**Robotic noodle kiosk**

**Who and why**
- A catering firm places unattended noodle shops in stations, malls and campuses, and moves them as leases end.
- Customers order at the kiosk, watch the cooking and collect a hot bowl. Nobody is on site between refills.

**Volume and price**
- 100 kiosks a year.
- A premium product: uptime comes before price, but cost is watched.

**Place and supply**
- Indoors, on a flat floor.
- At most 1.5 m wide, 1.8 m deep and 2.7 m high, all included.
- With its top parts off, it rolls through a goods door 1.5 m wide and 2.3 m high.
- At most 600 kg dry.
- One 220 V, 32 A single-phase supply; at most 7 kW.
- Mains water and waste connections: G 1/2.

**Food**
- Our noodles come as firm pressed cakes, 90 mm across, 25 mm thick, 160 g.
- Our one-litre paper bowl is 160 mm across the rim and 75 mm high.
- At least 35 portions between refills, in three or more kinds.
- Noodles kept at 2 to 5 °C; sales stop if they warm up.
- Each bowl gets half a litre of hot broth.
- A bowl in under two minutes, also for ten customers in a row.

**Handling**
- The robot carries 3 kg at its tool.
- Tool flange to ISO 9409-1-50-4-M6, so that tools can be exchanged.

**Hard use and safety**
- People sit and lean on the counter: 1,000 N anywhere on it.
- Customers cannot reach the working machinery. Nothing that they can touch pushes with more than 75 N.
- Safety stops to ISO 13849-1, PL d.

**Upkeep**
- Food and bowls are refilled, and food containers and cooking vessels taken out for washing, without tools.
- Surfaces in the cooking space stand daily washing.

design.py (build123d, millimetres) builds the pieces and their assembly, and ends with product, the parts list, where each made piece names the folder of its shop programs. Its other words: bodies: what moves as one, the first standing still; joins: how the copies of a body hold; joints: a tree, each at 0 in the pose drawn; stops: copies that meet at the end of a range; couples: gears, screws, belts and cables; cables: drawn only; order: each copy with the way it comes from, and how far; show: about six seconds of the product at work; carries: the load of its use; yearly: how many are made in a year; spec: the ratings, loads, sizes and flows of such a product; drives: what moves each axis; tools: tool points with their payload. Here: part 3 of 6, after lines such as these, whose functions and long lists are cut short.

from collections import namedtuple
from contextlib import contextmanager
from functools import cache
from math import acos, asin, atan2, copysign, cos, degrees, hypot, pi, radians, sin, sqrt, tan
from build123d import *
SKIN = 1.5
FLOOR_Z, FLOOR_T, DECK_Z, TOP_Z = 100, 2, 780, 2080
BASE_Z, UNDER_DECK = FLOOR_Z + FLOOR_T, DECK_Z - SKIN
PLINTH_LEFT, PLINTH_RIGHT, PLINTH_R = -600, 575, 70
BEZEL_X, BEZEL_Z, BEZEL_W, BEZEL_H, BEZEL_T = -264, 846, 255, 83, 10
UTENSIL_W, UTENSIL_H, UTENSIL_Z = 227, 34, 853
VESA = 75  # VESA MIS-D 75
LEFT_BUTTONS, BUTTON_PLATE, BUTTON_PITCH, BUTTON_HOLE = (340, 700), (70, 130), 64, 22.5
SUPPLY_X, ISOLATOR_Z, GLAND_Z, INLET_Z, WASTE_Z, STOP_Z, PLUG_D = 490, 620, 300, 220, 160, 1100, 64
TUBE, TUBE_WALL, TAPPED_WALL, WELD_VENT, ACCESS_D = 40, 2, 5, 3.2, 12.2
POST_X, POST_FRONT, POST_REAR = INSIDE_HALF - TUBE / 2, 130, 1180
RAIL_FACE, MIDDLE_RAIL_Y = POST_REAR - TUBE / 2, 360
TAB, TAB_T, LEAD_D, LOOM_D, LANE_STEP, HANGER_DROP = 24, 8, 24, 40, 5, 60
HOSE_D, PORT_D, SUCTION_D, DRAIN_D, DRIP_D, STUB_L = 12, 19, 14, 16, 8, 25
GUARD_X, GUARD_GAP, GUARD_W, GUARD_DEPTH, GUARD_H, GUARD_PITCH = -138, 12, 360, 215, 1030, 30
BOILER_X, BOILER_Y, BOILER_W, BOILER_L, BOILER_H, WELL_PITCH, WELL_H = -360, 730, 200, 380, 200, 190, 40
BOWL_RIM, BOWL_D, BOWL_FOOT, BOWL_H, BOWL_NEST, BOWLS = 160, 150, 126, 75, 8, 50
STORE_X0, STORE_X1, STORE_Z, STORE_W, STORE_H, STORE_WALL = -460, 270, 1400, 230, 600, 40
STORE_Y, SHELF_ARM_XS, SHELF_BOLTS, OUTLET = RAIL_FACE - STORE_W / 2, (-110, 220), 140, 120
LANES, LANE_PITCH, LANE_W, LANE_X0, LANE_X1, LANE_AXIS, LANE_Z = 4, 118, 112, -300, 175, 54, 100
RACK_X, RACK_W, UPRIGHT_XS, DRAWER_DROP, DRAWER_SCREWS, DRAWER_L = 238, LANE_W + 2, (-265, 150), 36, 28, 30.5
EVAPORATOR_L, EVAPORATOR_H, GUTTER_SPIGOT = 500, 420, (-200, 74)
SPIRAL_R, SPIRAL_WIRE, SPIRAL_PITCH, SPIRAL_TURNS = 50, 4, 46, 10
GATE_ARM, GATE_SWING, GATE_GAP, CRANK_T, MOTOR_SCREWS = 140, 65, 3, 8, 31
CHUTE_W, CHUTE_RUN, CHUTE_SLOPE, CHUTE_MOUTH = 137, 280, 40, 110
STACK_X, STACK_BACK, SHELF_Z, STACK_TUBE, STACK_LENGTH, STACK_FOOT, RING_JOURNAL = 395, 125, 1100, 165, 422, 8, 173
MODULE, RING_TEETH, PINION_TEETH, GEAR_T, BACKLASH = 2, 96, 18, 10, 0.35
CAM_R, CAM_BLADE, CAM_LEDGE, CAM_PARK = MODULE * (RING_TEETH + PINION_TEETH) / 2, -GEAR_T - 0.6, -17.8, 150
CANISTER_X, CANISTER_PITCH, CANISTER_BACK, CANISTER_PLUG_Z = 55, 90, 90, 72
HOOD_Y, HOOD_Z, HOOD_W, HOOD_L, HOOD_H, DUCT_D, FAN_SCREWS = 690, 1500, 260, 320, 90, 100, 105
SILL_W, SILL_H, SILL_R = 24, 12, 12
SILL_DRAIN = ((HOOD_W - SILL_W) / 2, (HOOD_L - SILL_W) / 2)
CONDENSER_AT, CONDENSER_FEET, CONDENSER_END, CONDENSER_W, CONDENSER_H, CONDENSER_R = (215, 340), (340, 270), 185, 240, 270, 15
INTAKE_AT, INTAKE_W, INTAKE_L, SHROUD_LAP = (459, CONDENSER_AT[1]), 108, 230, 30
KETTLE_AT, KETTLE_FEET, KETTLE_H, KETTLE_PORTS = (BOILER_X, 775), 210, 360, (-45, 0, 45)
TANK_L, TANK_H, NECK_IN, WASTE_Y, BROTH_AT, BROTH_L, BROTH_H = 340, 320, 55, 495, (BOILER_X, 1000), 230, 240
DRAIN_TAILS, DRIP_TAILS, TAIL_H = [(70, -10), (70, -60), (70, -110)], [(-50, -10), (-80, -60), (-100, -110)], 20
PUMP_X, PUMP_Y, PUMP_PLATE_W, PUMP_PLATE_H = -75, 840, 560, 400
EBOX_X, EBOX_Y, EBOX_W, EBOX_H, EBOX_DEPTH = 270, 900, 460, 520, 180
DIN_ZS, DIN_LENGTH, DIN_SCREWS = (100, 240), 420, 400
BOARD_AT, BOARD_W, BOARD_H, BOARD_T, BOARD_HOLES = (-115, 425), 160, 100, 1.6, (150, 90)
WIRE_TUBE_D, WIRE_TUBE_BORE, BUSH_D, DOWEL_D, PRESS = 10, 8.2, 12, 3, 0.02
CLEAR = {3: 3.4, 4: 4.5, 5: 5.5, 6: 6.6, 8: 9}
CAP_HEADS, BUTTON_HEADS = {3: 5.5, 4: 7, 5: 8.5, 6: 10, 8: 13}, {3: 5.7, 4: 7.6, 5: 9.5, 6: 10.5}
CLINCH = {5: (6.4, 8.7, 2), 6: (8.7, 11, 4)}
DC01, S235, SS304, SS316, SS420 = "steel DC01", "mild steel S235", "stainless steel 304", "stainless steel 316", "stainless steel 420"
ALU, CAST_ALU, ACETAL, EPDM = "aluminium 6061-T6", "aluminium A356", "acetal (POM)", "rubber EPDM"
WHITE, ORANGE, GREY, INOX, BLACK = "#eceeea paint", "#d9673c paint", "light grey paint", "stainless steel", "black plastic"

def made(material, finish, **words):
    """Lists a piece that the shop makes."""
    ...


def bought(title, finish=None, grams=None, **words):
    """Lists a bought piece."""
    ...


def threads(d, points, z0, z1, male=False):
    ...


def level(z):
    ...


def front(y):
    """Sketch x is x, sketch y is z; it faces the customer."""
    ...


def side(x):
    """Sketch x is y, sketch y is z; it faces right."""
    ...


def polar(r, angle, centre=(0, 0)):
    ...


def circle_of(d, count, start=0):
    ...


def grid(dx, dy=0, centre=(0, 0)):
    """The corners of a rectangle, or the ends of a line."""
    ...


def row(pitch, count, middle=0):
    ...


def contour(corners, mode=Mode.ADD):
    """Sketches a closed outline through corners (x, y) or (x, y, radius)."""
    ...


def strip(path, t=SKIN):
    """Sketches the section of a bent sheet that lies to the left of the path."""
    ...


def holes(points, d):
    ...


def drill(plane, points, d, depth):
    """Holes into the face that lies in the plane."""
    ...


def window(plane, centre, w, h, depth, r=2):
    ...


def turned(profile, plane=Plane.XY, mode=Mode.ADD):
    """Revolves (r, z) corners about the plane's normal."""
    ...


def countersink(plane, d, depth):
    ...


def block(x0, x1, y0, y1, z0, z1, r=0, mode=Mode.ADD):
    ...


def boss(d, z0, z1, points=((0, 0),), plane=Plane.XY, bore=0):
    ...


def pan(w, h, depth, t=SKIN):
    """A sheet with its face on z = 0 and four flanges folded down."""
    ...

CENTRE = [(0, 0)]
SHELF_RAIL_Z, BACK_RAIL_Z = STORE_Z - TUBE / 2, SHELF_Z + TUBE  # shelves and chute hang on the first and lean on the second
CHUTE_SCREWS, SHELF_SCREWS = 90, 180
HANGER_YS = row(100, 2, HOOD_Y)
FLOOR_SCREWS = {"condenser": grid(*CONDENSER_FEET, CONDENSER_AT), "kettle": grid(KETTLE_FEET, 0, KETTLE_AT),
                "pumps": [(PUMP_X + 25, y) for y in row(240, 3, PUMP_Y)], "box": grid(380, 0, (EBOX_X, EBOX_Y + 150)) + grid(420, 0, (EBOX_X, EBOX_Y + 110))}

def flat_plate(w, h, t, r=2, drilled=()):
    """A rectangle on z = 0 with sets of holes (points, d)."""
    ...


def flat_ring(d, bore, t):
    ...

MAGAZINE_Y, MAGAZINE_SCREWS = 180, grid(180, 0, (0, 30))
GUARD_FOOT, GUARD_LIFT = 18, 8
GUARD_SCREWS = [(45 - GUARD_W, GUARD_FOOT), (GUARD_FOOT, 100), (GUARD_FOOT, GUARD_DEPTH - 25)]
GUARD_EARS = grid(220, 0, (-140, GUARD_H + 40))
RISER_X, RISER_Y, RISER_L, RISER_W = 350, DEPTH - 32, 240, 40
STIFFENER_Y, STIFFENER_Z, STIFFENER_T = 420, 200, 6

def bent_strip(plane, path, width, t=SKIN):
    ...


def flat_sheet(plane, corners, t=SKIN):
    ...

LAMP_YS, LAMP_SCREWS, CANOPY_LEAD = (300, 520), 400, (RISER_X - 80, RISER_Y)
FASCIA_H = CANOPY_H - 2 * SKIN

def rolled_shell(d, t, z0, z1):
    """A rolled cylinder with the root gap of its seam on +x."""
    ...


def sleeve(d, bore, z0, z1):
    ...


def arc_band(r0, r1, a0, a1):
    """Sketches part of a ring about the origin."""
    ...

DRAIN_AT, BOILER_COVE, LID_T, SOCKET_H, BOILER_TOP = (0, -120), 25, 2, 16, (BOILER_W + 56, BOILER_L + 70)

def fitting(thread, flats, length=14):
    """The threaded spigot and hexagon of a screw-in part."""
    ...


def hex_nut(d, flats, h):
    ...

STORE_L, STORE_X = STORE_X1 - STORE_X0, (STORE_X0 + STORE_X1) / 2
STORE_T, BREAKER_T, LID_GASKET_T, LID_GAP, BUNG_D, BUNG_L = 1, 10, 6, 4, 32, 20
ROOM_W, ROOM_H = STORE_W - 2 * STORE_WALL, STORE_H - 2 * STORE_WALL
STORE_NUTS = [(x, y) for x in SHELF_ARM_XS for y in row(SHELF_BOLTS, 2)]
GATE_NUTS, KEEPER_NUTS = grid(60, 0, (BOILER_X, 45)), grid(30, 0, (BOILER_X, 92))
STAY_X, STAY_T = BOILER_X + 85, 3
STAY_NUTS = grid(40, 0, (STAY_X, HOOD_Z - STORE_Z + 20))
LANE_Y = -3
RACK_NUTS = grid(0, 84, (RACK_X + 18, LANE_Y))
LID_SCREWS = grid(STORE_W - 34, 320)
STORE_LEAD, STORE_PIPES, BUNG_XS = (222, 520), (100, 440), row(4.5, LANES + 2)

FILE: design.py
@made("ABS", "white plastic")
def make_outlet_sleeve():
    """Makes no cold bridge, and stands over the liner's floor as a kerb."""
    with BuildPart() as tube:
        with BuildSketch():
            RectangleRounded(OUTLET, OUTLET, 4)
            RectangleRounded(OUTLET - 4, OUTLET - 4, 2, mode=Mode.SUBTRACT)
        extrude(amount=STORE_WALL + 3.5)
    return tube.part


@bought("two-part polyurethane pouring resin, foams in place to 40 kg/m3", "#e8dca8 plastic", 1700, material="resin")
def make_store_foam():
    with BuildPart() as foam:
        with BuildSketch(side(STORE_X0)):
            with Locations((0, STORE_H / 2)):
                RectangleRounded(STORE_W - 2 * STORE_T, STORE_H - 2 * STORE_T, STORE_T)
                Rectangle(ROOM_W, ROOM_H, mode=Mode.SUBTRACT)
        extrude(amount=STORE_L)
        window(level(STORE_WALL), (BOILER_X, LANE_Y), OUTLET, OUTLET, STORE_WALL)
        drill(level(12), STORE_NUTS + KEEPER_NUTS, 12, 12)
        drill(level(STORE_WALL), RACK_NUTS, 10, 10)
        drill(front(-STORE_W / 2), GATE_NUTS + STAY_NUTS, 10, 10)
        drill(front(0), [STORE_LEAD, STORE_PIPES], BUNG_D, STORE_W)
        drill(front(0), [GUTTER_SPIGOT], DRIP_D + 0.2, STORE_W)
    return foam.part


@made("ABS", "white plastic")
def make_thermal_breaker():
    with BuildPart() as frame:
        with BuildSketch():
            RectangleRounded(STORE_W, STORE_H, 2)
            RectangleRounded(ROOM_W - 2 * STORE_T, ROOM_H - 2 * STORE_T, 2, mode=Mode.SUBTRACT)
            holes(LID_SCREWS, 6)
        extrude(amount=BREAKER_T)
    return frame.part


@made(SS304, INOX)
def make_store_lid():
    return flat_plate(STORE_W - 10, STORE_H - 10, LID_T, 10, [(LID_SCREWS, CLEAR[5])])


@made("foam", "black rubber")
def make_lid_gasket():
    """Closed-cell EPDM; the spacers let the knobs squeeze it by a third."""
    with BuildPart() as gasket:
        with BuildSketch():
            RectangleRounded(ROOM_W + 30, ROOM_H + 30, 15)
            RectangleRounded(ROOM_W + 10, ROOM_H + 10, 5, mode=Mode.SUBTRACT)
        extrude(amount=LID_GASKET_T)
    return gasket.part


@made("foam", "white plastic")
def make_lid_plug():
    return flat_plate(ROOM_W - 6, ROOM_H - 6, 20, 6)


@bought("stainless spacer sleeve 12 x 5.3 x 4", INOX, 3)
def make_lid_spacer():
    return flat_ring(12, 5.3, LID_GAP)


def bung(points, d):
    with BuildPart() as plug:
        boss(BUNG_D - 0.1, 0, BUNG_L)
        drill(level(BUNG_L), points, d + 0.1, BUNG_L)
    return plug.part


@bought("split silicone bung 32 for six leads", "light grey rubber", 18, material="silicone rubber")
def make_lead_bung():
    return bung([(x, 0) for x in BUNG_XS], 3)


@bought("split silicone bung 32 for one pipe", "light grey rubber", 15, material="silicone rubber")
def make_pipe_bung():
    return bung(CENTRE, SUCTION_D)


@bought("star knob screw M5 x 14", BLACK, 18, threads=threads(5, CENTRE, 0, -14, True))
def make_lid_knob():
    with BuildPart() as knob:
        boss(5, -14, 0)
        boss(14, 0, 10)
        boss(20, 10, 20)
        boss(12, 10, 20, circle_of(20, 5))
    return knob.part


@bought("roll-bond evaporator plate 500 x 420 with capillary, probe and heat-conducting tape, R290", "aluminium", 900)
def make_evaporator():
    return flat_plate(EVAPORATOR_L, EVAPORATOR_H, 5, 10)


@made(SS304, INOX)
def make_drip_gutter():
    """Takes the evaporator's drip and melt water; the liner is its fourth wall, and its corners are welded shut."""
    (x0, x1), wall, floor, width, depth = row(EVAPORATOR_L + 10, 2, STORE_X), ROOM_W / 2 - STORE_T, GUTTER_SPIGOT[1] - DRIP_D / 2, 15, 14
    with BuildPart() as gutter:
        with BuildSketch(front(wall)):
            strip([(x0, floor + depth), (x0, floor, 2), (x1, floor, 2), (x1, floor + depth)], STORE_T)
        extrude(amount=width - 2.5)
        with BuildSketch(side(x0 + 2.5)):
            strip([(wall - width, floor + depth), (wall - width, floor, 2), (wall, floor)], STORE_T)
        extrude(amount=x1 - x0 - 5)
    return gutter.part


@made(SS304, INOX)
def make_gutter_pipe():
    return sleeve(DRIP_D, DRIP_D - 2, -STORE_WALL - STORE_T, STUB_L)


LANE_ZS = [LANE_Z + k * LANE_PITCH for k in range(LANES)]


@made(SS304, INOX)
def make_rack_plate():
    floor = STORE_WALL + STORE_T
    with BuildPart() as plate:
        with BuildSketch(front(0)):
            strip([(0, LANE_ZS[-1] - 20), (0, floor, 4), (25, floor)], 2)
        extrude(amount=RACK_W / 2, both=True)
        drill(level(floor + 2), [(x - RACK_X, y - LANE_Y) for x, y in RACK_NUTS], CLEAR[5], 2)
        drill(side(2), [p for z in LANE_ZS for p in grid(DRAWER_SCREWS, 0, (0, z - DRAWER_DROP))], CLEAR[3], 2)
    return plate.part


@made(SS304, INOX)
def make_lane_shelf():
    with BuildPart() as shelf:
        block(LANE_X0, RACK_X, -RACK_W / 2, RACK_W / 2, -2, 0, 1)
        for x in row(170, 3, (LANE_X0 + RACK_X) / 2):
            window(level(0), (x, 0), 150, RACK_W - 44, 2, 15)
    return shelf.part


@made(SS304, INOX)
def make_lane_end():
    with BuildPart() as end:
        block(-LANE_W / 2, LANE_W / 2, -LANE_AXIS, 25, 0, 2, 4)
        drill(level(2), CENTRE, 12.5, 2)
        drill(level(2), grid(MOTOR_SCREWS) + grid(DRAWER_SCREWS, 0, (0, -DRAWER_DROP)), CLEAR[3], 2)
    return end.part


DRAWER_THREADS = threads(3, grid(DRAWER_SCREWS), 0, 8)


def plug_nose(plane):
    with BuildSketch(plane) as nose:
        RectangleRounded(24, 9, 2)
    extrude(nose.sketch, amount=10, taper=3)


@bought("sealed blind-mate drawer plug, six poles", BLACK, 15, threads=DRAWER_THREADS)
def make_drawer_plug():
    with BuildPart() as plug:
        block(-19, 19, -8, 8, 0, DRAWER_L, 3)
        plug_nose(level(DRAWER_L))
        drill(level(8), grid(DRAWER_SCREWS), 3, 8)
    return plug.part


@bought("sealed floating drawer socket with detent, six poles", BLACK, 18, threads=DRAWER_THREADS)
def make_drawer_socket():
    with BuildPart() as body:
        block(-19, 19, -8, 8, 0, DRAWER_L, 3)
        window(level(DRAWER_L), (0, 0), 24.4, 9.4, 11)
        drill(level(8), grid(DRAWER_SCREWS), 3, 8)
    return body.part


@made(SS304, INOX)
def make_lane():
    """With its end, motor and spiral a tray, which pulls out to the left for filling and washing."""
    half = LANE_W / 2
    return bent_strip(side(LANE_X0), [(-half, 10), (-half, -LANE_AXIS, 4), (half, -LANE_AXIS, 4), (half, 10)], LANE_X1 - LANE_X0, STORE_T)


UPRIGHT_H = LANE_ZS[-1] - 20 - STORE_WALL - STORE_T


@made(SS304, INOX)
def make_rack_upright():
    return flat_plate(30, UPRIGHT_H, 2)


@made(SS304, INOX)
def make_spiral():
    """One turn pushes one portion off the lane: a firm, pressed cake of noodles, 90 across and 25 thick, that stands on the lane between two coils."""
    with BuildPart() as spiral:
        with BuildLine() as path:
            for k in range(SPIRAL_TURNS):
                Helix(SPIRAL_PITCH, SPIRAL_PITCH, SPIRAL_R, center=(0, 0, k * SPIRAL_PITCH))
        with BuildSketch(Plane((SPIRAL_R, 0, 0), (1, 0, 0), (0, 1, 0))):
            Circle(SPIRAL_WIRE / 2)
        sweep(path=path.wire(), is_frenet=True)
    return spiral.part


@made(SS304, INOX)
def make_drive_crank():
    with BuildPart() as crank:
        with BuildSketch():
            contour([(-9, -9, 3), (SPIRAL_R + 2, -9, 2), (SPIRAL_R + 2, 0), (9, 0, 4), (9, 9, 3), (-9, 9, 3)])
            holes(CENTRE, 6)
        extrude(amount=CRANK_T / 2, both=True)
        drill(Plane.ZY.offset(9), CENTRE, 4, 7.5)
    return crank.part


GEARMOTOR = "geared DC motor 37 mm with cam position switch, 24 V 5 W, 45 rpm, 0.9 N m, IP65"


@bought(GEARMOTOR, "steel", 200, threads=threads(3, grid(MOTOR_SCREWS), 0, -6))
def make_gearmotor():
    with BuildPart() as motor:
        turned([(3.02, 2), (6, 2), (6, 0), (18.5, 0), (18.5, -27), (16.5, -27), (16.5, -58, 2), (0, -58), (0, -12.05), (8.05, -12.05), (8.05, -7.95), (3.02, -7.95)])
        drill(level(0), grid(MOTOR_SCREWS), 3, 6)
    return motor.part


@bought(GEARMOTOR, "steel", 10)
def make_gearmotor_shaft():
    with BuildPart() as shaft:
        boss(16, -12, -8)
        boss(5.98, -8, 22)
        block(-4, -2.5, -4, 4, 4, 22, mode=Mode.SUBTRACT)
    return shaft.part


GATE_Y, GATE_HALF, GATE_HEEL, GATE_T, GATE_STOP_R, KEEPER_T = LANE_Y - GATE_ARM, OUTLET / 2 + 6, 14, 2.5, 35, 12
GATE_FLANK = atan2(GATE_HALF - GATE_HEEL, GATE_ARM - GATE_HALF + GATE_HEEL)
GATE_STOP_ANGLE = degrees(GATE_FLANK + asin((GATE_HEEL * (sin(GATE_FLANK) + cos(GATE_FLANK)) + CAP_HEADS[5] / 2) / GATE_STOP_R))
GATE_STOPS = [polar(GATE_STOP_R, 90 + angle, (BOILER_X, GATE_Y)) for angle in (GATE_STOP_ANGLE, -GATE_STOP_ANGLE - GATE_SWING)]  # two screw heads, which its flanks meet


@made(SS304, INOX)
def make_gate_bracket():
    wall = -STORE_W / 2
    with BuildPart() as bracket:
        with BuildSketch(side(BOILER_X)):
            strip([(GATE_Y - 36, 2), (wall, 2, 4), (wall, 58)], 2)
        extrude(amount=44, both=True)
        drill(level(4), GATE_STOPS, CLINCH[5][0], 2)
        drill(front(wall - 2), GATE_NUTS, CLEAR[5], 2)
        drill(level(4), [(BOILER_X, GATE_Y)], 12.5, 2)
        drill(level(4), grid(MOTOR_SCREWS, 0, (BOILER_X, GATE_Y)), CLEAR[3], 2)
    return bracket.part


@made(SS304, INOX)
def make_outlet_gate():
    flank = [(-GATE_HEEL, GATE_HEEL, 10), (GATE_ARM - GATE_HALF, GATE_HALF, 20), (GATE_ARM + GATE_HALF, GATE_HALF, 10)]
    with BuildPart() as gate:
        with BuildSketch():
            contour([(x, -y, r) for x, y, r in flank] + flank[::-1])
            holes(CENTRE, 7)
        extrude(amount=GATE_T)
    return gate.part


@made("foam", "white plastic")
def make_gate_pad():
    """Closed-cell; it keeps steam from condensing on the cold gate."""
    return flat_plate(OUTLET - 16, OUTLET - 16, 8, 16)


@bought("silicone wiper seal, endless frame 118 x 118 x 3.5", "light grey rubber", 8, material="silicone rubber")
def make_gate_seal():
    with BuildPart() as seal:
        for width, depth in ((5, 1.5), (1, GATE_GAP + 0.5)):
            with BuildSketch():
                RectangleRounded(OUTLET - 2 + 2 * width, OUTLET - 2 + 2 * width, 4 + width)
                RectangleRounded(OUTLET - 2, OUTLET - 2, 4, mode=Mode.SUBTRACT)
            extrude(amount=-depth)
    return seal.part


@made("PA12", "white plastic")
def make_gate_keeper():
    """Carries the far edge of the shut gate, which runs on over a ramp."""
    edge, ledge = GATE_Y + GATE_ARM + GATE_HALF, -GATE_GAP - GATE_T - 0.3
    with BuildPart() as keeper:
        block(-25, 25, edge - 7, edge + 40, -KEEPER_T, 0, 3)
        with BuildSketch(front(edge + 12)):
            contour([(-25, 0), (-25, ledge), (13, ledge), (25, ledge - 3), (25, 0)])
        extrude(amount=20, mode=Mode.SUBTRACT)
        drill(level(0), [(x - BOILER_X, y) for x, y in KEEPER_NUTS], CLEAR[5], KEEPER_T)
    return keeper.part


CHUTE_TOP = (RAIL_FACE, STORE_Z - 45)
CHUTE_LIP = (RAIL_FACE - CHUTE_RUN, CHUTE_TOP[1] - CHUTE_RUN * tan(radians(CHUTE_SLOPE)))
CHUTE_END_Z = 1010  # floor, cheeks and baffle end in a closed spout over the rear well, just above the lifted basket
BAFFLE_Y, BAFFLE_H = CHUTE_LIP[0] - CHUTE_MOUTH, 190


@made(SS304, INOX)
def make_chute_floor():
    with BuildPart() as floor:
        with BuildSketch(side(0)):
            strip([(CHUTE_LIP[0], CHUTE_END_Z), (*CHUTE_LIP, SKIN), (*CHUTE_TOP, 3), (RAIL_FACE, STORE_Z - 8)])
        extrude(amount=CHUTE_W / 2, both=True)
        drill(front(RAIL_FACE - SKIN), grid(CHUTE_SCREWS, 0, (0, SHELF_RAIL_Z)), CLEAR[5], SKIN)
    return floor.part


@made(SS304, INOX)
def make_chute_cheek():
    low, top = CHUTE_END_Z, STORE_Z - 25
    return flat_sheet(side(-SKIN / 2), [(RAIL_FACE, BACK_RAIL_Z - 15, 5), CHUTE_TOP, (RAIL_FACE - 20, top, 5), (RAIL_FACE - 215, top, 30),
                                        (BAFFLE_Y, low + BAFFLE_H), (BAFFLE_Y, low), (CHUTE_LIP[0] + 10, low, 30)])


@made(SS304, INOX)
def make_chute_baffle():
    return flat_plate(CHUTE_W, BAFFLE_H, SKIN, 0)


@made(SS304, INOX)
def make_spout_wing():
    """Sheet rolled to part of a cone; two of them narrow the spout to a round end, as wide as the spout is deep."""
    r, run, rise = CHUTE_MOUTH / 2 - SKIN, 40, 84
    t = SKIN * hypot(run, rise) / rise
    with BuildPart() as wing:
        turned([(r, 0), (r + t, 0), (r + t + run, rise), (r + run, rise)])
        for x0, x1, y0, y1 in ((-99, -CHUTE_W / 2, -99, 99), (-12, 99, -99, 99), (-99, 99, -99, -r), (-99, 99, r, 99)):
            block(x0, x1, y0, y1, -1, rise + 1, mode=Mode.SUBTRACT)
    return wing.part


# ---------------------------------------------------------------- bowl dispenser, canisters, hood and guard

SHELF_T = 3
CAM_ANGLES, MOTOR_AT = (45, 135, 225, 315), (-CAM_R, 0)


def wall_shelf(x0, x1, forward, back):
    """A shelf whose back rises to the shelf rail; its underside is z = 0."""
    with BuildSketch(side(x0)) as section:
        strip([(-forward, 0), (back, 0, 2.5 * SHELF_T), (back, STORE_Z - SHELF_Z - 5)], SHELF_T)
    extrude(section.sketch, amount=x1 - x0)
    drill(front(back - SHELF_T), grid(SHELF_SCREWS, 0, (0, SHELF_RAIL_Z - SHELF_Z)), CLEAR[5], SHELF_T)
    window(front(back - SHELF_T), (0, 170), 130, 140, SHELF_T, 20)


@made(SS304, INOX)
def make_dispenser_shelf():
    with BuildPart() as shelf:
        wall_shelf(-136, 112, 112, STACK_BACK)
        top = level(SHELF_T)
        drill(top, CENTRE, RING_JOURNAL + 0.2, SHELF_T)
        drill(top, [polar(CAM_R, angle) for angle in CAM_ANGLES], 6, SHELF_T)
        drill(top, [MOTOR_AT], 12.5, SHELF_T)
        for x, y in grid(0, MOTOR_SCREWS, MOTOR_AT):
            countersink(Plane((x, y, 0), (1, 0, 0), (0, 0, -1)), 3, SHELF_T)
    return shelf.part

JOURNAL_PROFILE = [(STACK_TUBE / 2 - SKIN, -GEAR_T - 0.3), (RING_JOURNAL / 2 - 0.5, -GEAR_T - 0.3), (RING_JOURNAL / 2, 0.2 - GEAR_T), (RING_JOURNAL / 2, SHELF_T),
                   (RING_JOURNAL / 2 + 2.5, SHELF_T), (RING_JOURNAL / 2 + 2.5, STACK_FOOT + 4), (STACK_TUBE / 2 + 0.5, STACK_FOOT + 4), (STACK_TUBE / 2 + 0.5, STACK_FOOT),
                   (STACK_TUBE / 2 - 1, STACK_FOOT), (STACK_TUBE / 2 - SKIN, STACK_FOOT - 2)]


@made(SS304, INOX)
def make_ring_journal():
    """Turned true for the ring gear; the shelf and the bowl tube are only tacked to its flange."""
    with BuildPart() as journal:
        turned(JOURNAL_PROFILE)
    return journal.part


@made(SS304, INOX)
def make_bowl_tube():
    with BuildPart() as tube:
        rolled_shell(STACK_TUBE, SKIN, 0, STACK_LENGTH)
    return tube.part


@made("PA12", "white plastic")
def make_dust_lid():
    r = STACK_TUBE / 2 + 0.4
    with BuildPart() as lid:
        turned([(0, 0), (r, 0), (r, -7), (r + 0.8, -8), (r + 2, -8), (r + 2, 2, 2), (0, 2)])
    return lid.part


def gear_outline(teeth):
    """Sketches involute teeth of 20 degrees, one of them on +x."""
    pitch = MODULE * teeth / 2
    base, root, tip = pitch * cos(radians(20)), pitch - 1.25 * MODULE, pitch + MODULE
    involute = lambda r: tan(acos(base / r)) - acos(base / r)
    half = lambda r: degrees((pi * MODULE / 2 - BACKLASH) / (2 * pitch) + involute(pitch) - involute(max(r, base)))
    low, edges = max(root, base), []
    for k in range(teeth):
        point = lambda r, way, step=0: Vector(*polar(r, 360 * (k + step) / teeth + way * half(r)))
        for way in (-1, 1):
            edges.append(Edge.make_three_point_arc(point(low, way), point(pitch, way), point(tip, way)))
            if low > root:
                edges.append(Edge.make_line(point(root, way), point(low, way)))
        edges += [Edge.make_line(point(tip, -1), point(tip, 1)), Edge.make_line(point(root, 1), point(root, -1, 1))]
    add(Face(Wire(edges)))


RING_BORE, PINION_HUB = RING_JOURNAL + 0.5, (20, 9)


@made(ACETAL, "white plastic")
def make_ring_gear():
    """Runs on the journal and turns the four cams together."""
    with BuildPart() as gear:
        with BuildSketch():
            gear_outline(RING_TEETH)
            holes(CENTRE, RING_BORE)
        extrude(amount=-GEAR_T)
    return gear.part


@made("stainless steel 303", INOX)
def make_drive_pinion():
    hub, length = PINION_HUB
    with BuildPart() as pinion:
        with BuildSketch():
            gear_outline(PINION_TEETH)
        extrude(amount=-GEAR_T)
        boss(hub, -GEAR_T - length, -GEAR_T)
        drill(level(0), CENTRE, 6, GEAR_T + length)
        drill(Plane.ZY.offset(hub / 2 + 1), [(-GEAR_T - length / 2, 0)], 4, hub / 2)
    return pinion.part


@made("PA12", "#d9673c plastic")
def make_bowl_cam():
    """At rest the blade carries the stack. In one turn the stack sinks onto the ledge (+x), the blade enters over the lowest rim, and the wedge under it strips that bowl off."""
    reach, core, top = CAM_R - BOWL_D / 2 - 1, CAM_R - BOWL_RIM / 2 - 1, CAM_BLADE
    with BuildPart() as cam:
        with BuildSketch(level(top)):
            arc_band(core - 1, reach, 140, 240)
        extrude(amount=-10)
        split(bisect_by=Plane((0, 0, (top + CAM_LEDGE) / 2 - 2), z_dir=(*polar(tan(radians(7)), 100), 1)))
        with BuildSketch(level(-0.3).rotated((0, 0, 180 / PINION_TEETH))):
            gear_outline(PINION_TEETH)
        extrude(amount=top + 0.3)
        boss(2 * core, CAM_LEDGE - 2, top)
        for z, middle in ((CAM_LEDGE, 0), (top, 180)):
            with BuildSketch(level(z)):
                arc_band(core - 1, reach, middle - 100, middle + 100)
            extrude(amount=-2)
        drill(level(0), CENTRE, 8.4, 20)
    return cam.part


def shoulder_screw(d, length, thread, reach):
    with BuildPart() as screw:
        boss(d + 4.5, 0, d * 0.7)
        boss(d, -length, 0)
        boss(thread, -length - reach, -length)
        with BuildSketch(level(d * 0.7)):
            RegularPolygon(d / 4, 6, major_radius=False)
        extrude(amount=-3, mode=Mode.SUBTRACT)
    return screw.part


@bought("shoulder screw ISO 7379 8 x 20, M6, stainless", INOX, 15, threads=threads(6, CENTRE, -20, -31, True))
def make_cam_pivot():
    return shoulder_screw(8, 20, 6, 11)


@bought("shoulder screw 6 x 4, M5, stainless", INOX, 5, threads=threads(5, CENTRE, -4, -12, True))
def make_door_pivot():
    return shoulder_screw(6, 4, 5, 8)


CANISTER_XS, CANISTER_REAR = row(CANISTER_PITCH, 3), CANISTER_BACK - SHELF_T - DRAWER_L
CANISTER_PLUG = Plane((0, CANISTER_REAR, CANISTER_PLUG_Z), (1, 0, 0), (0, 1, 0))


@made(SS304, INOX)
def make_canister_shelf():
    """Each canister slides forward out of its socket and its slot, to be filled and washed outside."""
    with BuildPart() as shelf:
        wall_shelf(-138, 138, 50, CANISTER_BACK)
        for x in CANISTER_XS:
            with BuildSketch():
                SlotCenterPoint((x, -50), (x, 0), 33)
            extrude(amount=SHELF_T, mode=Mode.SUBTRACT)
            back, socket = front(CANISTER_BACK - SHELF_T), (x, SHELF_T + CANISTER_PLUG_Z)
            drill(back, [socket], 14, SHELF_T)
            drill(back, grid(DRAWER_SCREWS, 0, socket), CLEAR[3], SHELF_T)
    return shelf.part


@bought("sauce tank 1 litre with solenoid valve and drawer plug, 24 V 5 W", "#b5482a plastic", 480)
def make_sauce_tank():
    with BuildPart() as tank:
        turned([(0, -45), (5, -45), (6, -28), (16, -25), (16, 0), (40, 0, 3), (40, 225), (42, 225), (42, 240, 4), (0, 240)])
        block(-19, 19, 0, CANISTER_REAR, CANISTER_PLUG_Z - 8, CANISTER_PLUG_Z + 8)
        plug_nose(CANISTER_PLUG)
    return tank.part


@bought("two-chamber topping canister with drawer plug, 24 V: two augers of 5 W, chiller of 20 W with thermostat", "#7da04a plastic", 900)
def make_topping_canister():
    with BuildPart() as canister:
        block(-38, 38, -48, CANISTER_REAR, 0, 225, 10)
        block(-41, 41, -51, CANISTER_REAR + 3, 225, 240, 12)
        boss(32, -40, 0, bore=26)
        plug_nose(CANISTER_PLUG)
    return canister.part


HANGER_T, HANGER_Z = 4, TOP_Z - TUBE - 4


@made(SS304, INOX)
def make_steam_hood():
    with BuildPart() as hood:
        pan(HOOD_W, HOOD_L, HOOD_H, 1)
        drill(level(0), CENTRE, DUCT_D - 4, 1)
    return hood.part


@made(SS304, INOX)
def make_hood_sill():
    """With its rim, a drained gutter all round the hood."""
    with BuildPart() as sill:
        with BuildSketch():
            RectangleRounded(HOOD_W, HOOD_L, 2)
            RectangleRounded(HOOD_W - 2 * SILL_W - 2, HOOD_L - 2 * SILL_W - 2, SILL_R - 1, mode=Mode.SUBTRACT)
            holes([SILL_DRAIN], DRIP_D - 2)
        extrude(amount=-1)
    return sill.part


@made(SS304, INOX)
def make_sill_rim():
    w, h = HOOD_W / 2 - SILL_W, HOOD_L / 2 - SILL_W
    return bent_strip(level(0), [(0, -h), (w, -h, SILL_R), (w, h, SILL_R), (0, h)], SILL_H, 1)


@made(SS304, INOX)
def make_drip_trough():
    """Lies under the duct, and leads what falls from it into the gutter."""
    half, length = DUCT_D / 2 + 10, HOOD_L - SILL_W
    return bent_strip(front(length / 2), [(-half, SILL_H), (-half, 0, 2), (half, 0, 2), (half, SILL_H)], length, 1)


@made(SS304, INOX)
def make_gutter_stub():
    return flat_ring(DRIP_D, DRIP_D - 2, STUB_L)


@bought("low stainless roof cowl 100 with insect mesh", INOX, 350)
def make_roof_cowl():
    r = DUCT_D / 2 - 2.2
    with BuildPart() as cowl:
        turned([(r - 1, -20), (r, -20), (r, 0), (70, 0), (70, 1), (r, 1), (r, 12), (r - 1, 12)])
        boss(5, 1, 40, circle_of(125, 4))
        turned([(0, 40), (79, 40, 9), (79, 25), (80, 25), (80, 41, 10), (0, 41)])
    return cowl.part


@made(SS304, INOX)
def make_hood_stay():
    """Ties the hood to the cold store's front."""
    wall, z = -STORE_W / 2, HOOD_Z - STORE_Z
    with BuildPart() as stay:
        with BuildSketch(side(STAY_X)):
            strip([(HOOD_Y + HOOD_L / 2 - 60 - STORE_Y, z), (wall, z, 2 * STAY_T), (wall, z + 34)], STAY_T)
        extrude(amount=32, both=True)
        drill(front(wall - STAY_T), STAY_NUTS, CLEAR[5], STAY_T)
    return stay.part


@made(SS304, INOX)
def make_steam_duct():
    return flat_ring(DUCT_D, DUCT_D - 3, HANGER_Z - HOOD_Z)


@made(SS304, WHITE)
def make_roof_flue():
    return flat_ring(DUCT_D, DUCT_D - 3, FASCIA_H)


HANGER_SCREWS = [(-POST_X - BOILER_X, y - HOOD_Y) for y in HANGER_YS]


@made(SS304, INOX)
def make_duct_hanger():
    with BuildPart() as hanger:
        block(-POST_X - BOILER_X - 15, 65, -65, 65, 0, HANGER_T, 6)
        drill(level(HANGER_T), CENTRE, DUCT_D - 4, HANGER_T)
        drill(level(HANGER_T), grid(FAN_SCREWS, FAN_SCREWS), CLEAR[4], HANGER_T)
        drill(level(HANGER_T), HANGER_SCREWS, CLEAR[5], HANGER_T)
    return hanger.part


@bought("axial fan 120 x 120 x 38 with seal, 24 V 10 W, IP68", BLACK, 330, threads=threads(4, grid(FAN_SCREWS, FAN_SCREWS), 0, 8))
def make_axial_fan():
    with BuildPart() as fan:
        block(-60, 60, -60, 60, 0, TUBE, 6)
        drill(level(TUBE), CENTRE, 114, TUBE)
        boss(44, 4, 36)
        with Locations((0, 0, 20)), PolarLocations(39, 7):
            Box(38, 26, 1.5, rotation=(50, 0, 0))
        drill(level(8), grid(FAN_SCREWS, FAN_SCREWS), 4, 8)
    return fan.part


@made(DC01, WHITE)
def make_perforated_guard():
    """Its corner stands on the origin; it shields the utensil magazine."""
    def perforations(first, columns):
        return [(first + GUARD_PITCH * (i + k % 2 / 2), 135 + 26 * k) for k in range(34) for i in range(columns)]

    hexagon = extrude(RegularPolygon(8, 6, major_radius=False, rotation=30), amount=2 * SKIN, both=True)
    with BuildPart() as guard:
        with BuildSketch(level(GUARD_LIFT)):
            strip([(-GUARD_W, 0), (0, 0, 5), (0, GUARD_DEPTH)])
        extrude(amount=GUARD_H - GUARD_LIFT)
        for plane, back in ((side(GUARD_SCREWS[0][0]), 0), *[(front(y), -SKIN) for _, y in GUARD_SCREWS[1:]]):
            with BuildSketch(plane):
                strip([(back, GUARD_LIFT), (back, 0, 3), (GUARD_FOOT + 10, 0)])
            extrude(amount=20, both=True)
        drill(level(SKIN), GUARD_SCREWS, CLEAR[5], SKIN)
        with BuildSketch(front(0)):
            for x, z in GUARD_EARS:
                contour([(x - 50, GUARD_H), (x + 20, GUARD_H), (x + 20, z + 12, 5), (x - 50, z + 12, 5)])
            holes(GUARD_EARS, CLEAR[5])
        extrude(amount=-SKIN)
        for plane, points in ((front(0), perforations(-290, 9)), (side(0), perforations(32, 6))):
            add([Location(plane) * Pos(x, z) * hexagon for x, z in points], mode=Mode.SUBTRACT, clean=False)
        window(front(0), (BEZEL_X - GUARD_X, 0), UTENSIL_W + 8, 2 * (UTENSIL_Z + UTENSIL_H - DECK_Z), SKIN)
    return guard.part


@bought("stainless spacer sleeve 12 x 5.3 x 12", INOX, 8)
def make_guard_spacer():
    return flat_ring(12, 5.3, GUARD_GAP)


@bought("dispenser for 300 wrapped chopstick pairs, 24 V 5 W", GREY, 3800, threads=threads(5, MAGAZINE_SCREWS, 0, 10))
def make_utensil_magazine():
    with BuildPart() as magazine:
        block(-120, 120, -75, 60, 0, 480, 6)
        window(front(-75), (0, UTENSIL_Z - DECK_Z + 6), UTENSIL_W - 7, 24, 40)
        drill(level(10), MAGAZINE_SCREWS, 5, 10)
    return magazine.part


@bought("self-adhesive blue LED strip, 24 V 6 W", "#2a7bff plastic", 45)
def make_light_strip():
    return flat_plate(10, 800, 6)


def lamp_bar():
    with BuildPart() as lamp:
        block(-LAMP_SCREWS / 2 - 12, LAMP_SCREWS / 2 + 12, -18, 18, 0, 3, 4)
        block(-LAMP_SCREWS / 2 + 15, LAMP_SCREWS / 2 - 15, -16, 16, 3, 28, 8)
        drill(level(3), grid(LAMP_SCREWS), CLEAR[5], 3)
    return lamp.part


@bought("sealed LED batten, 24 V 10 W", "white plastic", 220)
def make_cell_lamp():
    return lamp_bar()


@bought("sleeved ultraviolet lamp, 24 V 8 W", "#b8a8f0 plastic", 260)
def make_sterilising_lamp():
    return lamp_bar()


# ---------------------------------------------------------------- plinth equipment

SHROUD_SCREWS = grid(0, 160, (CONDENSER_END - SHROUD_LAP / 2, 0))


def condenser_outline():
    half = CONDENSER_W / 2
    return [(half, 3), (half, CONDENSER_H, CONDENSER_R), (-half, CONDENSER_H, CONDENSER_R), (-half, 3)]


@bought("condensing unit R290, 220 V 250 W, with compressor on rubber mounts, condenser and fan", "black paint", 17000, threads=threads(4, SHROUD_SCREWS, CONDENSER_H, CONDENSER_H - 10))
def make_condensing_unit():
    with BuildPart() as unit:
        block(-185, 185, -150, 150, 0, 3, 10)
        turned([(0, 3), (75, 3, 25), (75, 180, 60), (0, 180)], Plane((-80, 0, 0)))
        with BuildSketch(side(110)):
            contour(condenser_outline())
        extrude(amount=CONDENSER_END - 110)
        drill(level(CONDENSER_H), SHROUD_SCREWS, 4, 10)
        boss(210, 60, 110, [(0, 128)], side(0), 200)
        boss(80, 20, 110, [(0, 128)], side(0))
        drill(level(3), grid(*CONDENSER_FEET), CLEAR[5], 3)
    return unit.part


@made("galvanised steel DX51D", "zinc steel")
def make_condenser_shroud():
    """The condenser draws only outside air, through the side vent and the floor; it leaves by the front slots and the rear cover."""
    half, skin, rail = CONDENSER_W / 2 + 1.5, PLINTH_RIGHT - SKIN - CONDENSER_AT[0] - 1, POST_X - TUBE / 2 - CONDENSER_AT[0]
    with BuildPart() as shroud:
        with BuildSketch(side(CONDENSER_END - SHROUD_LAP)):
            strip([(half, 3), (half, CONDENSER_H + 1, CONDENSER_R), (-half, CONDENSER_H + 1, CONDENSER_R), (-half, 3)], 1)
        extrude(amount=skin - CONDENSER_END + SHROUD_LAP)
        window(front(-half), (skin, 0), 2 * (skin - rail + 2), 2 * (TUBE + 2), 2 * half)
        window(front(-half), (skin, STIFFENER_Z - BASE_Z), 2 * STIFFENER_T + 4, 24, 2 * half)
        drill(level(CONDENSER_H + 1), SHROUD_SCREWS, CLEAR[4], 1)
    return shroud.part


@bought("magnet frame 130 x 250 with washable dust mesh", BLACK, 90)
def make_intake_filter():
    """It pulls off from under the floor."""
    return flat_plate(INTAKE_W + 22, INTAKE_L + 20, 4, 8)


def canister(w, length, h, tails=()):
    with BuildPart() as can:
        block(-w / 2, w / 2, -length / 2, length / 2, 0, h, 30)
        boss(96, h, h + 22, [(0, length / 2 - NECK_IN)])
        block(3 - w / 2, w / 2 - 3, 3 - length / 2, length / 2 - 3, 3, h - 3, 27, Mode.SUBTRACT)
        drill(level(h + 22), [(0, length / 2 - NECK_IN)], 88, 25)
        for points, d in tails:
            boss(d, h, h + TAIL_H, points)
            drill(level(h + TAIL_H), points, d - 3, TAIL_H + 3)
    return can.part


@bought("polypropylene waste tank 25 litres with level switch and six hose tails", "white plastic", 1500, material="PP")
def make_water_tank():
    return canister(250, TANK_L, TANK_H, [(DRAIN_TAILS, DRAIN_D), (DRIP_TAILS, DRIP_D)])


@bought("HDPE tank 10 litres with level switch, for shelf-stable concentrate", "white plastic", 700, material="HDPE")
def make_broth_tank():
    return canister(200, BROTH_L, BROTH_H)


@bought("insulated pressure water heater 6 litres, 220 V 1.2 kW, with thermostat, thermal cut-out, relief valve, drain cock and push-in ports", INOX, 4800)
def make_hot_water_tank():
    with BuildPart() as tank:
        block(-30, 30, -120, 120, 0, 3, 8)
        turned([(0, 3), (90, 3, 10), (90, KETTLE_H, 25), (0, KETTLE_H)])
        boss(PORT_D, KETTLE_H, KETTLE_H + 25, [(0, y) for y in KETTLE_PORTS])
        boss(PORT_D, 70, 110, [(25, 40)], Plane.ZX)  # drain cock
        drill(level(3), grid(0, KETTLE_FEET), CLEAR[5], 3)
    return tank.part


@bought("self-adhesive water leak sensor 24 V", "blue plastic", 30)
def make_leak_sensor():
    return flat_ring(40, 0, 14)


PORT_OUT, PUMP_PORT, FILTER_PORT = 32, 15, 26
VALVE_SEATS = [(y, 300) for y in row(110, 4, -60)]
PUMP_SEATS = [(VALVE_SEATS[0][0] + PUMP_PORT, 110), (50, 110)]
FILTER_SEAT = (210, 340)


@made(SS304, INOX)
def make_pump_plate():
    with BuildPart() as plate:
        with BuildSketch(front(0)):
            strip([(0, PUMP_PLATE_H), (0, 0, 4), (45, 0)], 2)
        extrude(amount=PUMP_PLATE_W / 2, both=True)
        drill(level(2), [(x - PUMP_X, y - PUMP_Y) for x, y in FLOOR_SCREWS["pumps"]], CLEAR[5], 2)
        drill(side(2), [p for seat in (*PUMP_SEATS, *VALVE_SEATS, FILTER_SEAT) for p in grid(36, 0, seat)], CLEAR[4], 2)
    return plate.part


PLATE_THREADS = threads(4, grid(36), 0, 8)


@bought("food-grade diaphragm pump 24 V 10 W, 2 l/min, push-in ports", "dark grey plastic", 600, threads=PLATE_THREADS)
def make_pump():
    with BuildPart() as pump:
        block(-26, 26, -30, 30, 0, 10, 4)
        boss(48, -70, 20, [(PORT_OUT, 0)], Plane.ZX)
        block(-30, 30, 20, 58, 4, 62, 8)
        boss(PORT_D, 58, 76, grid(0, 2 * PUMP_PORT, (PORT_OUT, 0)), Plane.ZX)
        drill(level(8), grid(36), 4, 8)
    return pump.part


@bought("solenoid valve 24 V 5 W, normally closed, push-in ports, EPDM", "blue plastic", 150, threads=PLATE_THREADS)
def make_solenoid_valve():
    with BuildPart() as valve:
        block(-24, 24, -18, 18, 0, 44, 5)
        boss(30, 44, 76)
        boss(PORT_D, -36, 36, [(PORT_OUT, 0)], Plane.ZX)
        drill(level(8), grid(36), 4, 8)
    return valve.part


@bought("cartridge water filter with head, double check valve, pressure reducer 1 bar and three push-in ports", "white plastic", 900, threads=PLATE_THREADS)
def make_water_filter():
    with BuildPart() as cartridge:
        block(-38, 38, -20, 20, 0, 84, 6)
        boss(72, -280, -20, [(44, 0)], Plane.ZX)
        boss(PORT_D, 20, 38, [(44, x) for x in row(FILTER_PORT, 3)], Plane.ZX)
        drill(level(8), grid(36), 4, 8)
    return cartridge.part


EBOX_TABS = grid(EBOX_W - 2 * SKIN - TAB, EBOX_H - 120, (0, EBOX_H / 2))
EBOX_GLANDS = [(x, 130) for x in row(60, 7)]
BOARD_POSTS = grid(*BOARD_HOLES, BOARD_AT)
EARTH_STUD, EBOX_VENTS = (150, 35), ((90, 150), (90, 330))


@made(DC01, GREY)
def make_control_box():
    """Back, floor and roof; x runs from its middle, y from its back, z from its underside."""
    with BuildPart() as box:
        with BuildSketch(side(0)):
            strip([(EBOX_DEPTH, EBOX_H), (0, EBOX_H, 3), (0, 0, 3), (EBOX_DEPTH, 0)])
        extrude(amount=EBOX_W / 2 - SKIN, both=True)
        drill(level(SKIN), [(x - EBOX_X, y - EBOX_Y) for x, y in FLOOR_SCREWS["box"]], CLEAR[5], SKIN)
        drill(level(EBOX_H), EBOX_GLANDS, LOOM_D, SKIN)
        drill(front(0), [p for z in DIN_ZS for p in grid(DIN_SCREWS, 0, (0, z))], CLINCH[5][0], SKIN)
        drill(front(0), [EARTH_STUD], 6, SKIN)
        drill(front(0), BOARD_POSTS, 4.2, SKIN)
        drill(front(0), grid(VESA, VESA, COMPUTER_AT) + grid(80, 0, THERMOSTAT_AT), CLEAR[4], SKIN)
    return box.part


COMPUTER_AT, THERMOSTAT_AT, THERMOSTAT_H = (105, 410), (-115, 338), 50


@made(DC01, GREY)
def make_control_box_side():
    with BuildPart() as plate:
        with BuildSketch(side(-SKIN / 2)):
            contour([(EBOX_DEPTH, EBOX_H), (0, EBOX_H, 3), (0, 0, 3), (EBOX_DEPTH, 0)])
            with Locations(*EBOX_VENTS), GridLocations(1, 13, 1, 7):
                SlotOverall(100, 9, mode=Mode.SUBTRACT)
            holes(grid(FAN_SCREWS, FAN_SCREWS, EBOX_VENTS[1]), CLEAR[4])
        extrude(amount=SKIN)
    return plate.part


@made(DC01, GREY)
def make_control_box_lid():
    return flat_plate(EBOX_W, EBOX_H, SKIN, 4, [([(x, z - EBOX_H / 2) for x, z in EBOX_TABS], CLEAR[5])])


def grommet(hole):
    r = hole / 2
    with BuildPart() as ring:
        turned([(r - 3, 2), (r + 3, 2), (r + 3, 0), (r, 0), (r, -SKIN), (r + 0.6, -SKIN), (r - 1, -4), (r - 3, -4)])
    return ring.part


@bought("open rubber grommet for a 40 hole", "black rubber", 8, material=EPDM)
def make_large_grommet():
    return grommet(LOOM_D)


@bought("open rubber grommet for a 24 hole", "black rubber", 4, material=EPDM)
def make_small_grommet():
    return grommet(LEAD_D)


@bought("rubber grommet strip for 1.5 sheet", "black rubber", 20, material=EPDM)
def make_riser_trim():
    with BuildPart() as trim:
        for z0, z1, grow in ((0, 2, 6), (-SKIN, 0, 0), (-2 * SKIN, -SKIN, 1.2)):
            with BuildSketch(level(z0)):
                SlotOverall(RISER_L + grow, RISER_W + grow)
                SlotOverall(RISER_L - 6, RISER_W - 6, mode=Mode.SUBTRACT)
            extrude(amount=z1 - z0)
    return trim.part


def loom_clip(reach):
    """A ring round the loom, whose axis lies along y, on a stem and a bonded foot."""
    with BuildPart() as clip:
        block(-15, 15, -15, 15, 0, 2, 3)
        block(-4, 4, -4, 4, 2, reach - 17)
        boss(36, -4, 4, [(0, reach)], front(0), 32)
    return clip.part


@bought("self-adhesive loom clip, 30 stand-off", "white plastic", 5)
def make_wall_clip():
    return loom_clip(30)


@bought("self-adhesive loom clip, 60 stand-off", "white plastic", 7)
def make_ceiling_clip():
    return loom_clip(HANGER_DROP)


@bought("top-hat rail EN 60715 35 x 7.5, 420 long", "zinc steel", 140)
def make_mounting_rail():
    with BuildPart() as rail:
        with BuildSketch(side(0)):
            strip([(-17.5, 6.5), (-13.5, 6.5), (-13.5, 0), (13.5, 0), (13.5, 6.5), (17.5, 6.5)], 1)
        extrude(amount=DIN_LENGTH / 2, both=True)
        drill(level(1), grid(DIN_SCREWS), CLEAR[5], 1)
    return rail.part


RAIL_DEVICES = {"Terminal block": (50, 60, 50), "Residual current breaker": (36, 85, 75), "Circuit breaker": (18, 85, 75), "Contactor": (45, 85, 95),
                "Heater relay": (45, 100, 125), "Safety relay": (23, 100, 115), "Arm supply": (110, 125, 150), "Control supply": (63, 125, 115),
                "Arm controller": (95, 110, 90), "Stepper driver": (32, 100, 80), "End clamp": (10, 50, 42), "Fuse block": (36, 75, 60),
                "Safety controller": (45, 100, 115), "Arm breaker": (18, 85, 75)}


def rail_device(w, h, depth):
    """A housing with terminal steps, whose two sprung catches snap over an EN 60715 rail; z = 0 is the rail's back."""
    catch = [(16, 7.5), (16, 20), (17.5, 20), (17.5, 6.5), (17, 6.5), (17.8, 4), (19, 4), (19, 20), (20.5, 20), (20.5, 4), (h / 2, 4)]
    foot = [(-y, z) for y, z in catch[::-1]] + catch
    with BuildPart() as device:
        with BuildSketch(side(0)):
            contour(foot + [(h / 2, depth - 18), (h / 2 - 16, depth - 18), (h / 2 - 16, depth), (16 - h / 2, depth), (16 - h / 2, depth - 18), (-h / 2, depth - 18)])
        extrude(amount=w / 2, both=True)
    return device.part


@bought("spring clip end clamp for top-hat rail", "light grey plastic", 12)
def make_end_clamp():
    return rail_device(*RAIL_DEVICES["End clamp"])


@bought("row of terminal blocks with earth terminals, 220 V 41 A", "light grey plastic", 160)
def make_terminal_block():
    return rail_device(*RAIL_DEVICES["Terminal block"])


@bought("residual-current breaker, two poles, 220 V 40 A, 30 mA", "white plastic", 220)
def make_residual_current_breaker():
    return rail_device(*RAIL_DEVICES["Residual current breaker"])


@bought("miniature circuit breaker 220 V, curve C", "white plastic", 110)
def make_circuit_breaker():
    return rail_device(*RAIL_DEVICES["Circuit breaker"])


@bought("contactor 220 V 32 A with mirror contact, coil 24 V", "dark grey plastic", 480)
def make_contactor():
    return rail_device(*RAIL_DEVICES["Contactor"])


@bought("solid-state relay with heat sink, 220 V 40 A", "black plastic", 420)
def make_heater_relay():
    return rail_device(*RAIL_DEVICES["Heater relay"])


@bought("two-channel safety relay 24 V, three contacts 8 A", "yellow plastic", 190)
def make_safety_relay():
    return rail_device(*RAIL_DEVICES["Safety relay"])


@bought("configurable safety controller 24 V, 20 safe inputs, 6 safe outputs with delay, PL e", "yellow plastic", 240)
def make_safety_controller():
    return rail_device(*RAIL_DEVICES["Safety controller"])


@bought("miniature circuit breaker 60 V DC, 20 A", "white plastic", 110)
def make_arm_breaker():
    return rail_device(*RAIL_DEVICES["Arm breaker"])


@bought("refrigeration thermostat 220 V with compressor relay 16 A, probe input, timed defrost and alarm contact", "dark grey plastic", 180, threads=threads(4, grid(80), 0, 8))
def make_store_thermostat():
    with BuildPart() as thermostat:
        block(-50, 50, -22, 22, 0, THERMOSTAT_H, 3)
        drill(level(8), grid(80), 4, 8)
    return thermostat.part


@bought("enclosed power supply 220 V to 48 V 20 A, 960 W, fused", "aluminium", 2470)
def make_arm_supply():
    return rail_device(*RAIL_DEVICES["Arm supply"])


@bought("enclosed power supply 220 V to 24 V 13 A, 320 W, fused", "aluminium", 1000)
def make_control_supply():
    return rail_device(*RAIL_DEVICES["Control supply"])


@bought("motion controller and PLC with CAN, RS-485, 16 inputs and brake chopper, 24 V 12 W", "dark grey plastic", 650)
def make_arm_controller():
    return rail_device(*RAIL_DEVICES["Arm controller"])


@bought("row of six fuse terminals 24 V, 1 to 10 A", "dark grey plastic", 80)
def make_fuse_block():
    return rail_device(*RAIL_DEVICES["Fuse block"])


@bought("stepper driver 24 V 2.2 A", "black plastic", 160)
def make_stepper_driver():
    return rail_device(*RAIL_DEVICES["Stepper driver"])


@bought("fanless ordering computer with two HDMI outputs, amplifier and 5G router, 24 V 30 W", "dark grey paint", 1400, threads=threads(4, grid(VESA, VESA), 0, 8))
def make_ordering_computer():
    with BuildPart() as computer:
        block(-85, 85, -60, 60, 0, 42, 4)
        for x in row(14, 11):
            block(x - 2, x + 2, -56, 56, 42, 54)
        drill(level(8), grid(VESA, VESA), 4, 8)
    return computer.part


@made("FR4", "green plastic")
def make_output_board():
    return flat_plate(BOARD_W, BOARD_H, BOARD_T, 0, [(grid(*BOARD_HOLES), 3.2)])


@bought("enclosed lockable isolator switch, two poles, 220 V 40 A", "yellow plastic", 320, threads=threads(5, grid(0, 80), 0, 10))
def make_isolator():
    with BuildPart() as switch:
        block(-38, 38, -52, 52, 0, 50, 8)
        boss(52, 50, 56)
        block(-6, 6, -26, 26, 56, 70, 4)
        drill(level(10), grid(0, 80), 5, 10)
        drill(level(4), CENTRE, LOOM_D + 8, 4)
    return switch.part


def panel_button(head):
    with BuildPart() as button:
        turned([(0, -32), (10, -32), (10, -14), (11, -14), (11, 0), (15, 0), *head])
    return button.part


BUTTON_THREAD = threads(22, CENTRE, 0, -14, True)


@bought("emergency stop button 22 mm, two normally closed contacts", "red plastic", 50, threads=BUTTON_THREAD)
def make_stop_button():
    return panel_button([(15, 14), (20, 14), (20, 28, 8), (0, 28)])


STOP_BASE = 3


@bought("shroud 64 mm for a 22 mm stop button", "yellow plastic", 30)
def make_stop_shroud():
    """Clamped under the button's collar; it stands 5 higher than the head."""
    r = BUTTON_HOLE / 2
    with BuildPart() as shroud:
        turned([(r, 0), (32, 0), (32, 36), (29, 36), (29, STOP_BASE), (r, STOP_BASE)])
    return shroud.part


@bought("key switch 22 mm with spring return", "chrome", 60, threads=BUTTON_THREAD)
def make_reset_key():
    return panel_button([(15, 8), (10, 8), (10, 16, 2), (0, 16)])


@bought("hold-to-run push button 22 mm, two normally open contacts", "blue plastic", 40, threads=BUTTON_THREAD)
def make_release_button():
    return panel_button([(15, 12, 2), (0, 12)])


@bought("panel nut M22 x 1.5", BLACK, 3, threads=threads(22, CENTRE, 0, 6))
def make_button_nut():
    return hex_nut(22, 27, 6)


@bought("cable gland M25 with strain relief", BLACK, 25, threads=threads(25, CENTRE, 0, -10, True))
def make_mains_gland():
    with BuildPart() as gland:
        fitting(25, 33, 10)
        turned([(0, 10), (15, 10), (15, 30, 6), (0, 30)])
        drill(level(30), CENTRE, 15, 40)
    return gland.part


@bought("IEC 60309 plug, 220 V 32 A, two poles and earth, with cord clamp", "blue plastic", 220)
def make_mains_plug():
    with BuildPart() as plug:
        turned([(0, 0), (16, 0), (18, 25), (PLUG_D / 2, 50), (PLUG_D / 2, 105), (28.6, 105), (28.6, 150), (26, 150), (26, 106), (0, 106)])
        boss(6, 106, 146, circle_of(25, 3))
    return plug.part


@bought("gland nut M25 x 1.5", BLACK, 4, threads=threads(25, CENTRE, 0, 6))
def make_gland_nut():
    return hex_nut(25, 32, 6)


@bought("boxed loudspeaker 4 ohm 10 W", "#08080a plastic", 380, threads=threads(4, grid(150), 0, 8))
def make_loudspeaker():
    with BuildPart() as speaker:
        block(-85, 85, -65, 65, 0, 10, 10)
        turned([(0, 10), (58, 10), (35, 36), (35, 50), (0, 50)])
        drill(level(8), grid(150), 4, 8)
    return speaker.part


# ---------------------------------------------------------------- standard fasteners

# Screws are A2-70, and class 12.9 inside the joints. Those of the arm, the drives, the locks and the pivots are set with thread locker.
SCREW_NORMS = {"Cap": "ISO4762", "Button": "ISO7380", "Countersunk": "ISO10642", "Set": "ISO4026"}
CAP_KEYS, LOW_KEYS = {3: 2.5, 4: 3, 5: 4, 6: 5, 8: 6}, {3: 2, 4: 2.5, 5: 3, 6: 4}


@cache
def make_screw(kind, d, length):
    if kind == "Cap":
        head, key = [(d / 2, 0), (CAP_HEADS[d] / 2, 0), (CAP_HEADS[d] / 2, d)], CAP_KEYS[d]
    elif kind == "Button":
        r = BUTTON_HEADS[d] / 2
        head, key = [(d / 2, 0), (r, 0), (r, 0.08 * d), (0.9 * r, 0.22 * d), (0.46 * r, 0.55 * d)], LOW_KEYS[d]
    elif kind == "Countersunk":
        head, key = [(d / 2, -0.62 * d), (1.12 * d, 0)], LOW_KEYS[d]
    else:
        head, key = [(d / 2, 0)], d / 2
    with BuildPart() as screw:
        turned([(0, -length), (0.4 * d, -length), (d / 2, 0.1 * d - length), *head, (0, head[-1][1])])
        with BuildSketch(level(head[-1][1])):
            RegularPolygon(key / 2, 6, major_radius=False)
        extrude(amount=-0.44 * d, mode=Mode.SUBTRACT)
    return screw.part


def clinch_nut(d):
    shank, body, h = CLINCH[d]
    with BuildPart() as nut:
        turned([(d / 2, -0.9), (shank / 2, -0.9), (shank / 2, 0), (body / 2, 0), (body / 2, h), (d / 2, h)])
    return nut.part


@bought("CLINCH M5")
def make_small_clinch_nut():
    return clinch_nut(5)


@bought("CLINCH M6")
def make_large_clinch_nut():
    return clinch_nut(6)


@bought("CLINCH M5", INOX, material=SS420)
def make_small_hardened_clinch_nut():
    """For stainless sheet, which is too hard for the steel nut."""
    return clinch_nut(5)


@bought("CLINCH M6", INOX, material=SS420)
def make_large_hardened_clinch_nut():
    return clinch_nut(6)


def lock_nut(d, flats, thread, h):
    with BuildPart() as nut:
        add(hex_nut(d, flats, thread))
        boss(0.9 * flats, thread, h, bore=d)
    return nut.part


@bought("ISO7040 M8")
def make_pedestal_nut():
    return lock_nut(8, 13, 6.8, 9.2)


@bought("ISO7040 M6")
def make_pivot_nut():
    return lock_nut(6, 10, 5.2, 7)


@bought("INSERT M5x8")
def make_threaded_insert():
    return sleeve(6, 5, -8, 0)


@bought("STUD M6x16")
def make_earth_stud():
    return flat_ring(6, 0, 16)


@bought("tinned ring lug M6 for 6 mm2", "zinc steel", 2, material="copper")
def make_earth_lug():
    with BuildPart() as lug:
        boss(12, 0, 1, bore=6.4)
        block(-20, -4, -3, 3, 0, 1)
        block(-20, -12, -3, 3, 1, 6)
    return lug.part


@bought("serrated lock washer DIN 6798 A 6.4", "zinc steel", 0.4)
def make_lock_washer():
    return flat_ring(11, 6.4, 1)


@bought("ISO4032 M6")
def make_earth_nut():
    return hex_nut(6, 10, 5.2)


@bought("NYLON M6")
def make_door_washer():
    return flat_ring(12, 6.4, 1.6)


@bought("STANDOFF M3x8")
def make_board_standoff():
    return flat_ring(4.2, 3, 8)


@bought("ISO2338 6x10")
def make_tool_dowel():
    return flat_ring(6, 0, 10)


@bought("ISO2338 3x8")
def make_hub_dowel():
    return flat_ring(DOWEL_D, 0, 8)


# ---------------------------------------------------------------- places, joins and order of assembly

PLACES, BODIES, JOINS, JOINTS, COUPLES, DRIVES, STOPS, CABLES = {}, {"frame": []}, [], [], [], [], [], []
BENCHES = [[]]
UP, DOWN, LEFT, RIGHT, FORE, AFT = (Vector(v) for v in ((0, 0, 1), (0, 0, -1), (-1, 0, 0), (1, 0, 0), (0, -1, 0), (0, 1, 0)))
FLIP, HOME = Rot(180, 0, 0), Location()


def xyz(vector):
    return [round(v, 5) for v in vector]


def facing(way, x, y, z, x_dir=None):
    """A place whose z points that way; on a wall its y points up."""
    return Location(Plane((x, y, z), x_dir or (RIGHT if abs(way.Z) > 0.9 else UP.cross(way)), way))


def normal(place):
    return Plane(place).z_dir


def spot(place, x=0, y=0, z=0):
    return (place * Pos(x, y, z)).position


def pattern(place, points):
    return [place * Pos(x, y, 0) for x, y in points]


def arrival(way):
    """The move, or the list of moves, that takes a piece from its place to the open."""
    if way is None:
        return {}
    return {"path": [xyz(move) for move in way]} if isinstance(way, list) else {"from": xyz(way.normalized()), "travel": round(way.length, 1)}


def put(piece, places, way=None, body="frame", along_with=False, in_place=None, **joins):
    """Places copies in one step and joins each to the copies given by kind of join. Gives the copy's name, or a list of names."""
    names = []
    for place in places if isinstance(places, list) else [places]:
        PLACES.setdefault(piece, []).append(place)
        names.append(f"{piece}-{len(PLACES[piece])}")
        for kind, others in joins.items():
            JOINS.extend([names[-1], other, kind] for other in ([others] if isinstance(others, str) else others))
    BODIES.setdefault(body, []).extend(names)
    if along_with:
        BENCHES[-1][-1]["put"].extend(names)
    else:
        BENCHES[-1].append({"put": list(names), **({"in_place": in_place} if in_place else arrival(way))})
    return names if isinstance(places, list) else names[0]
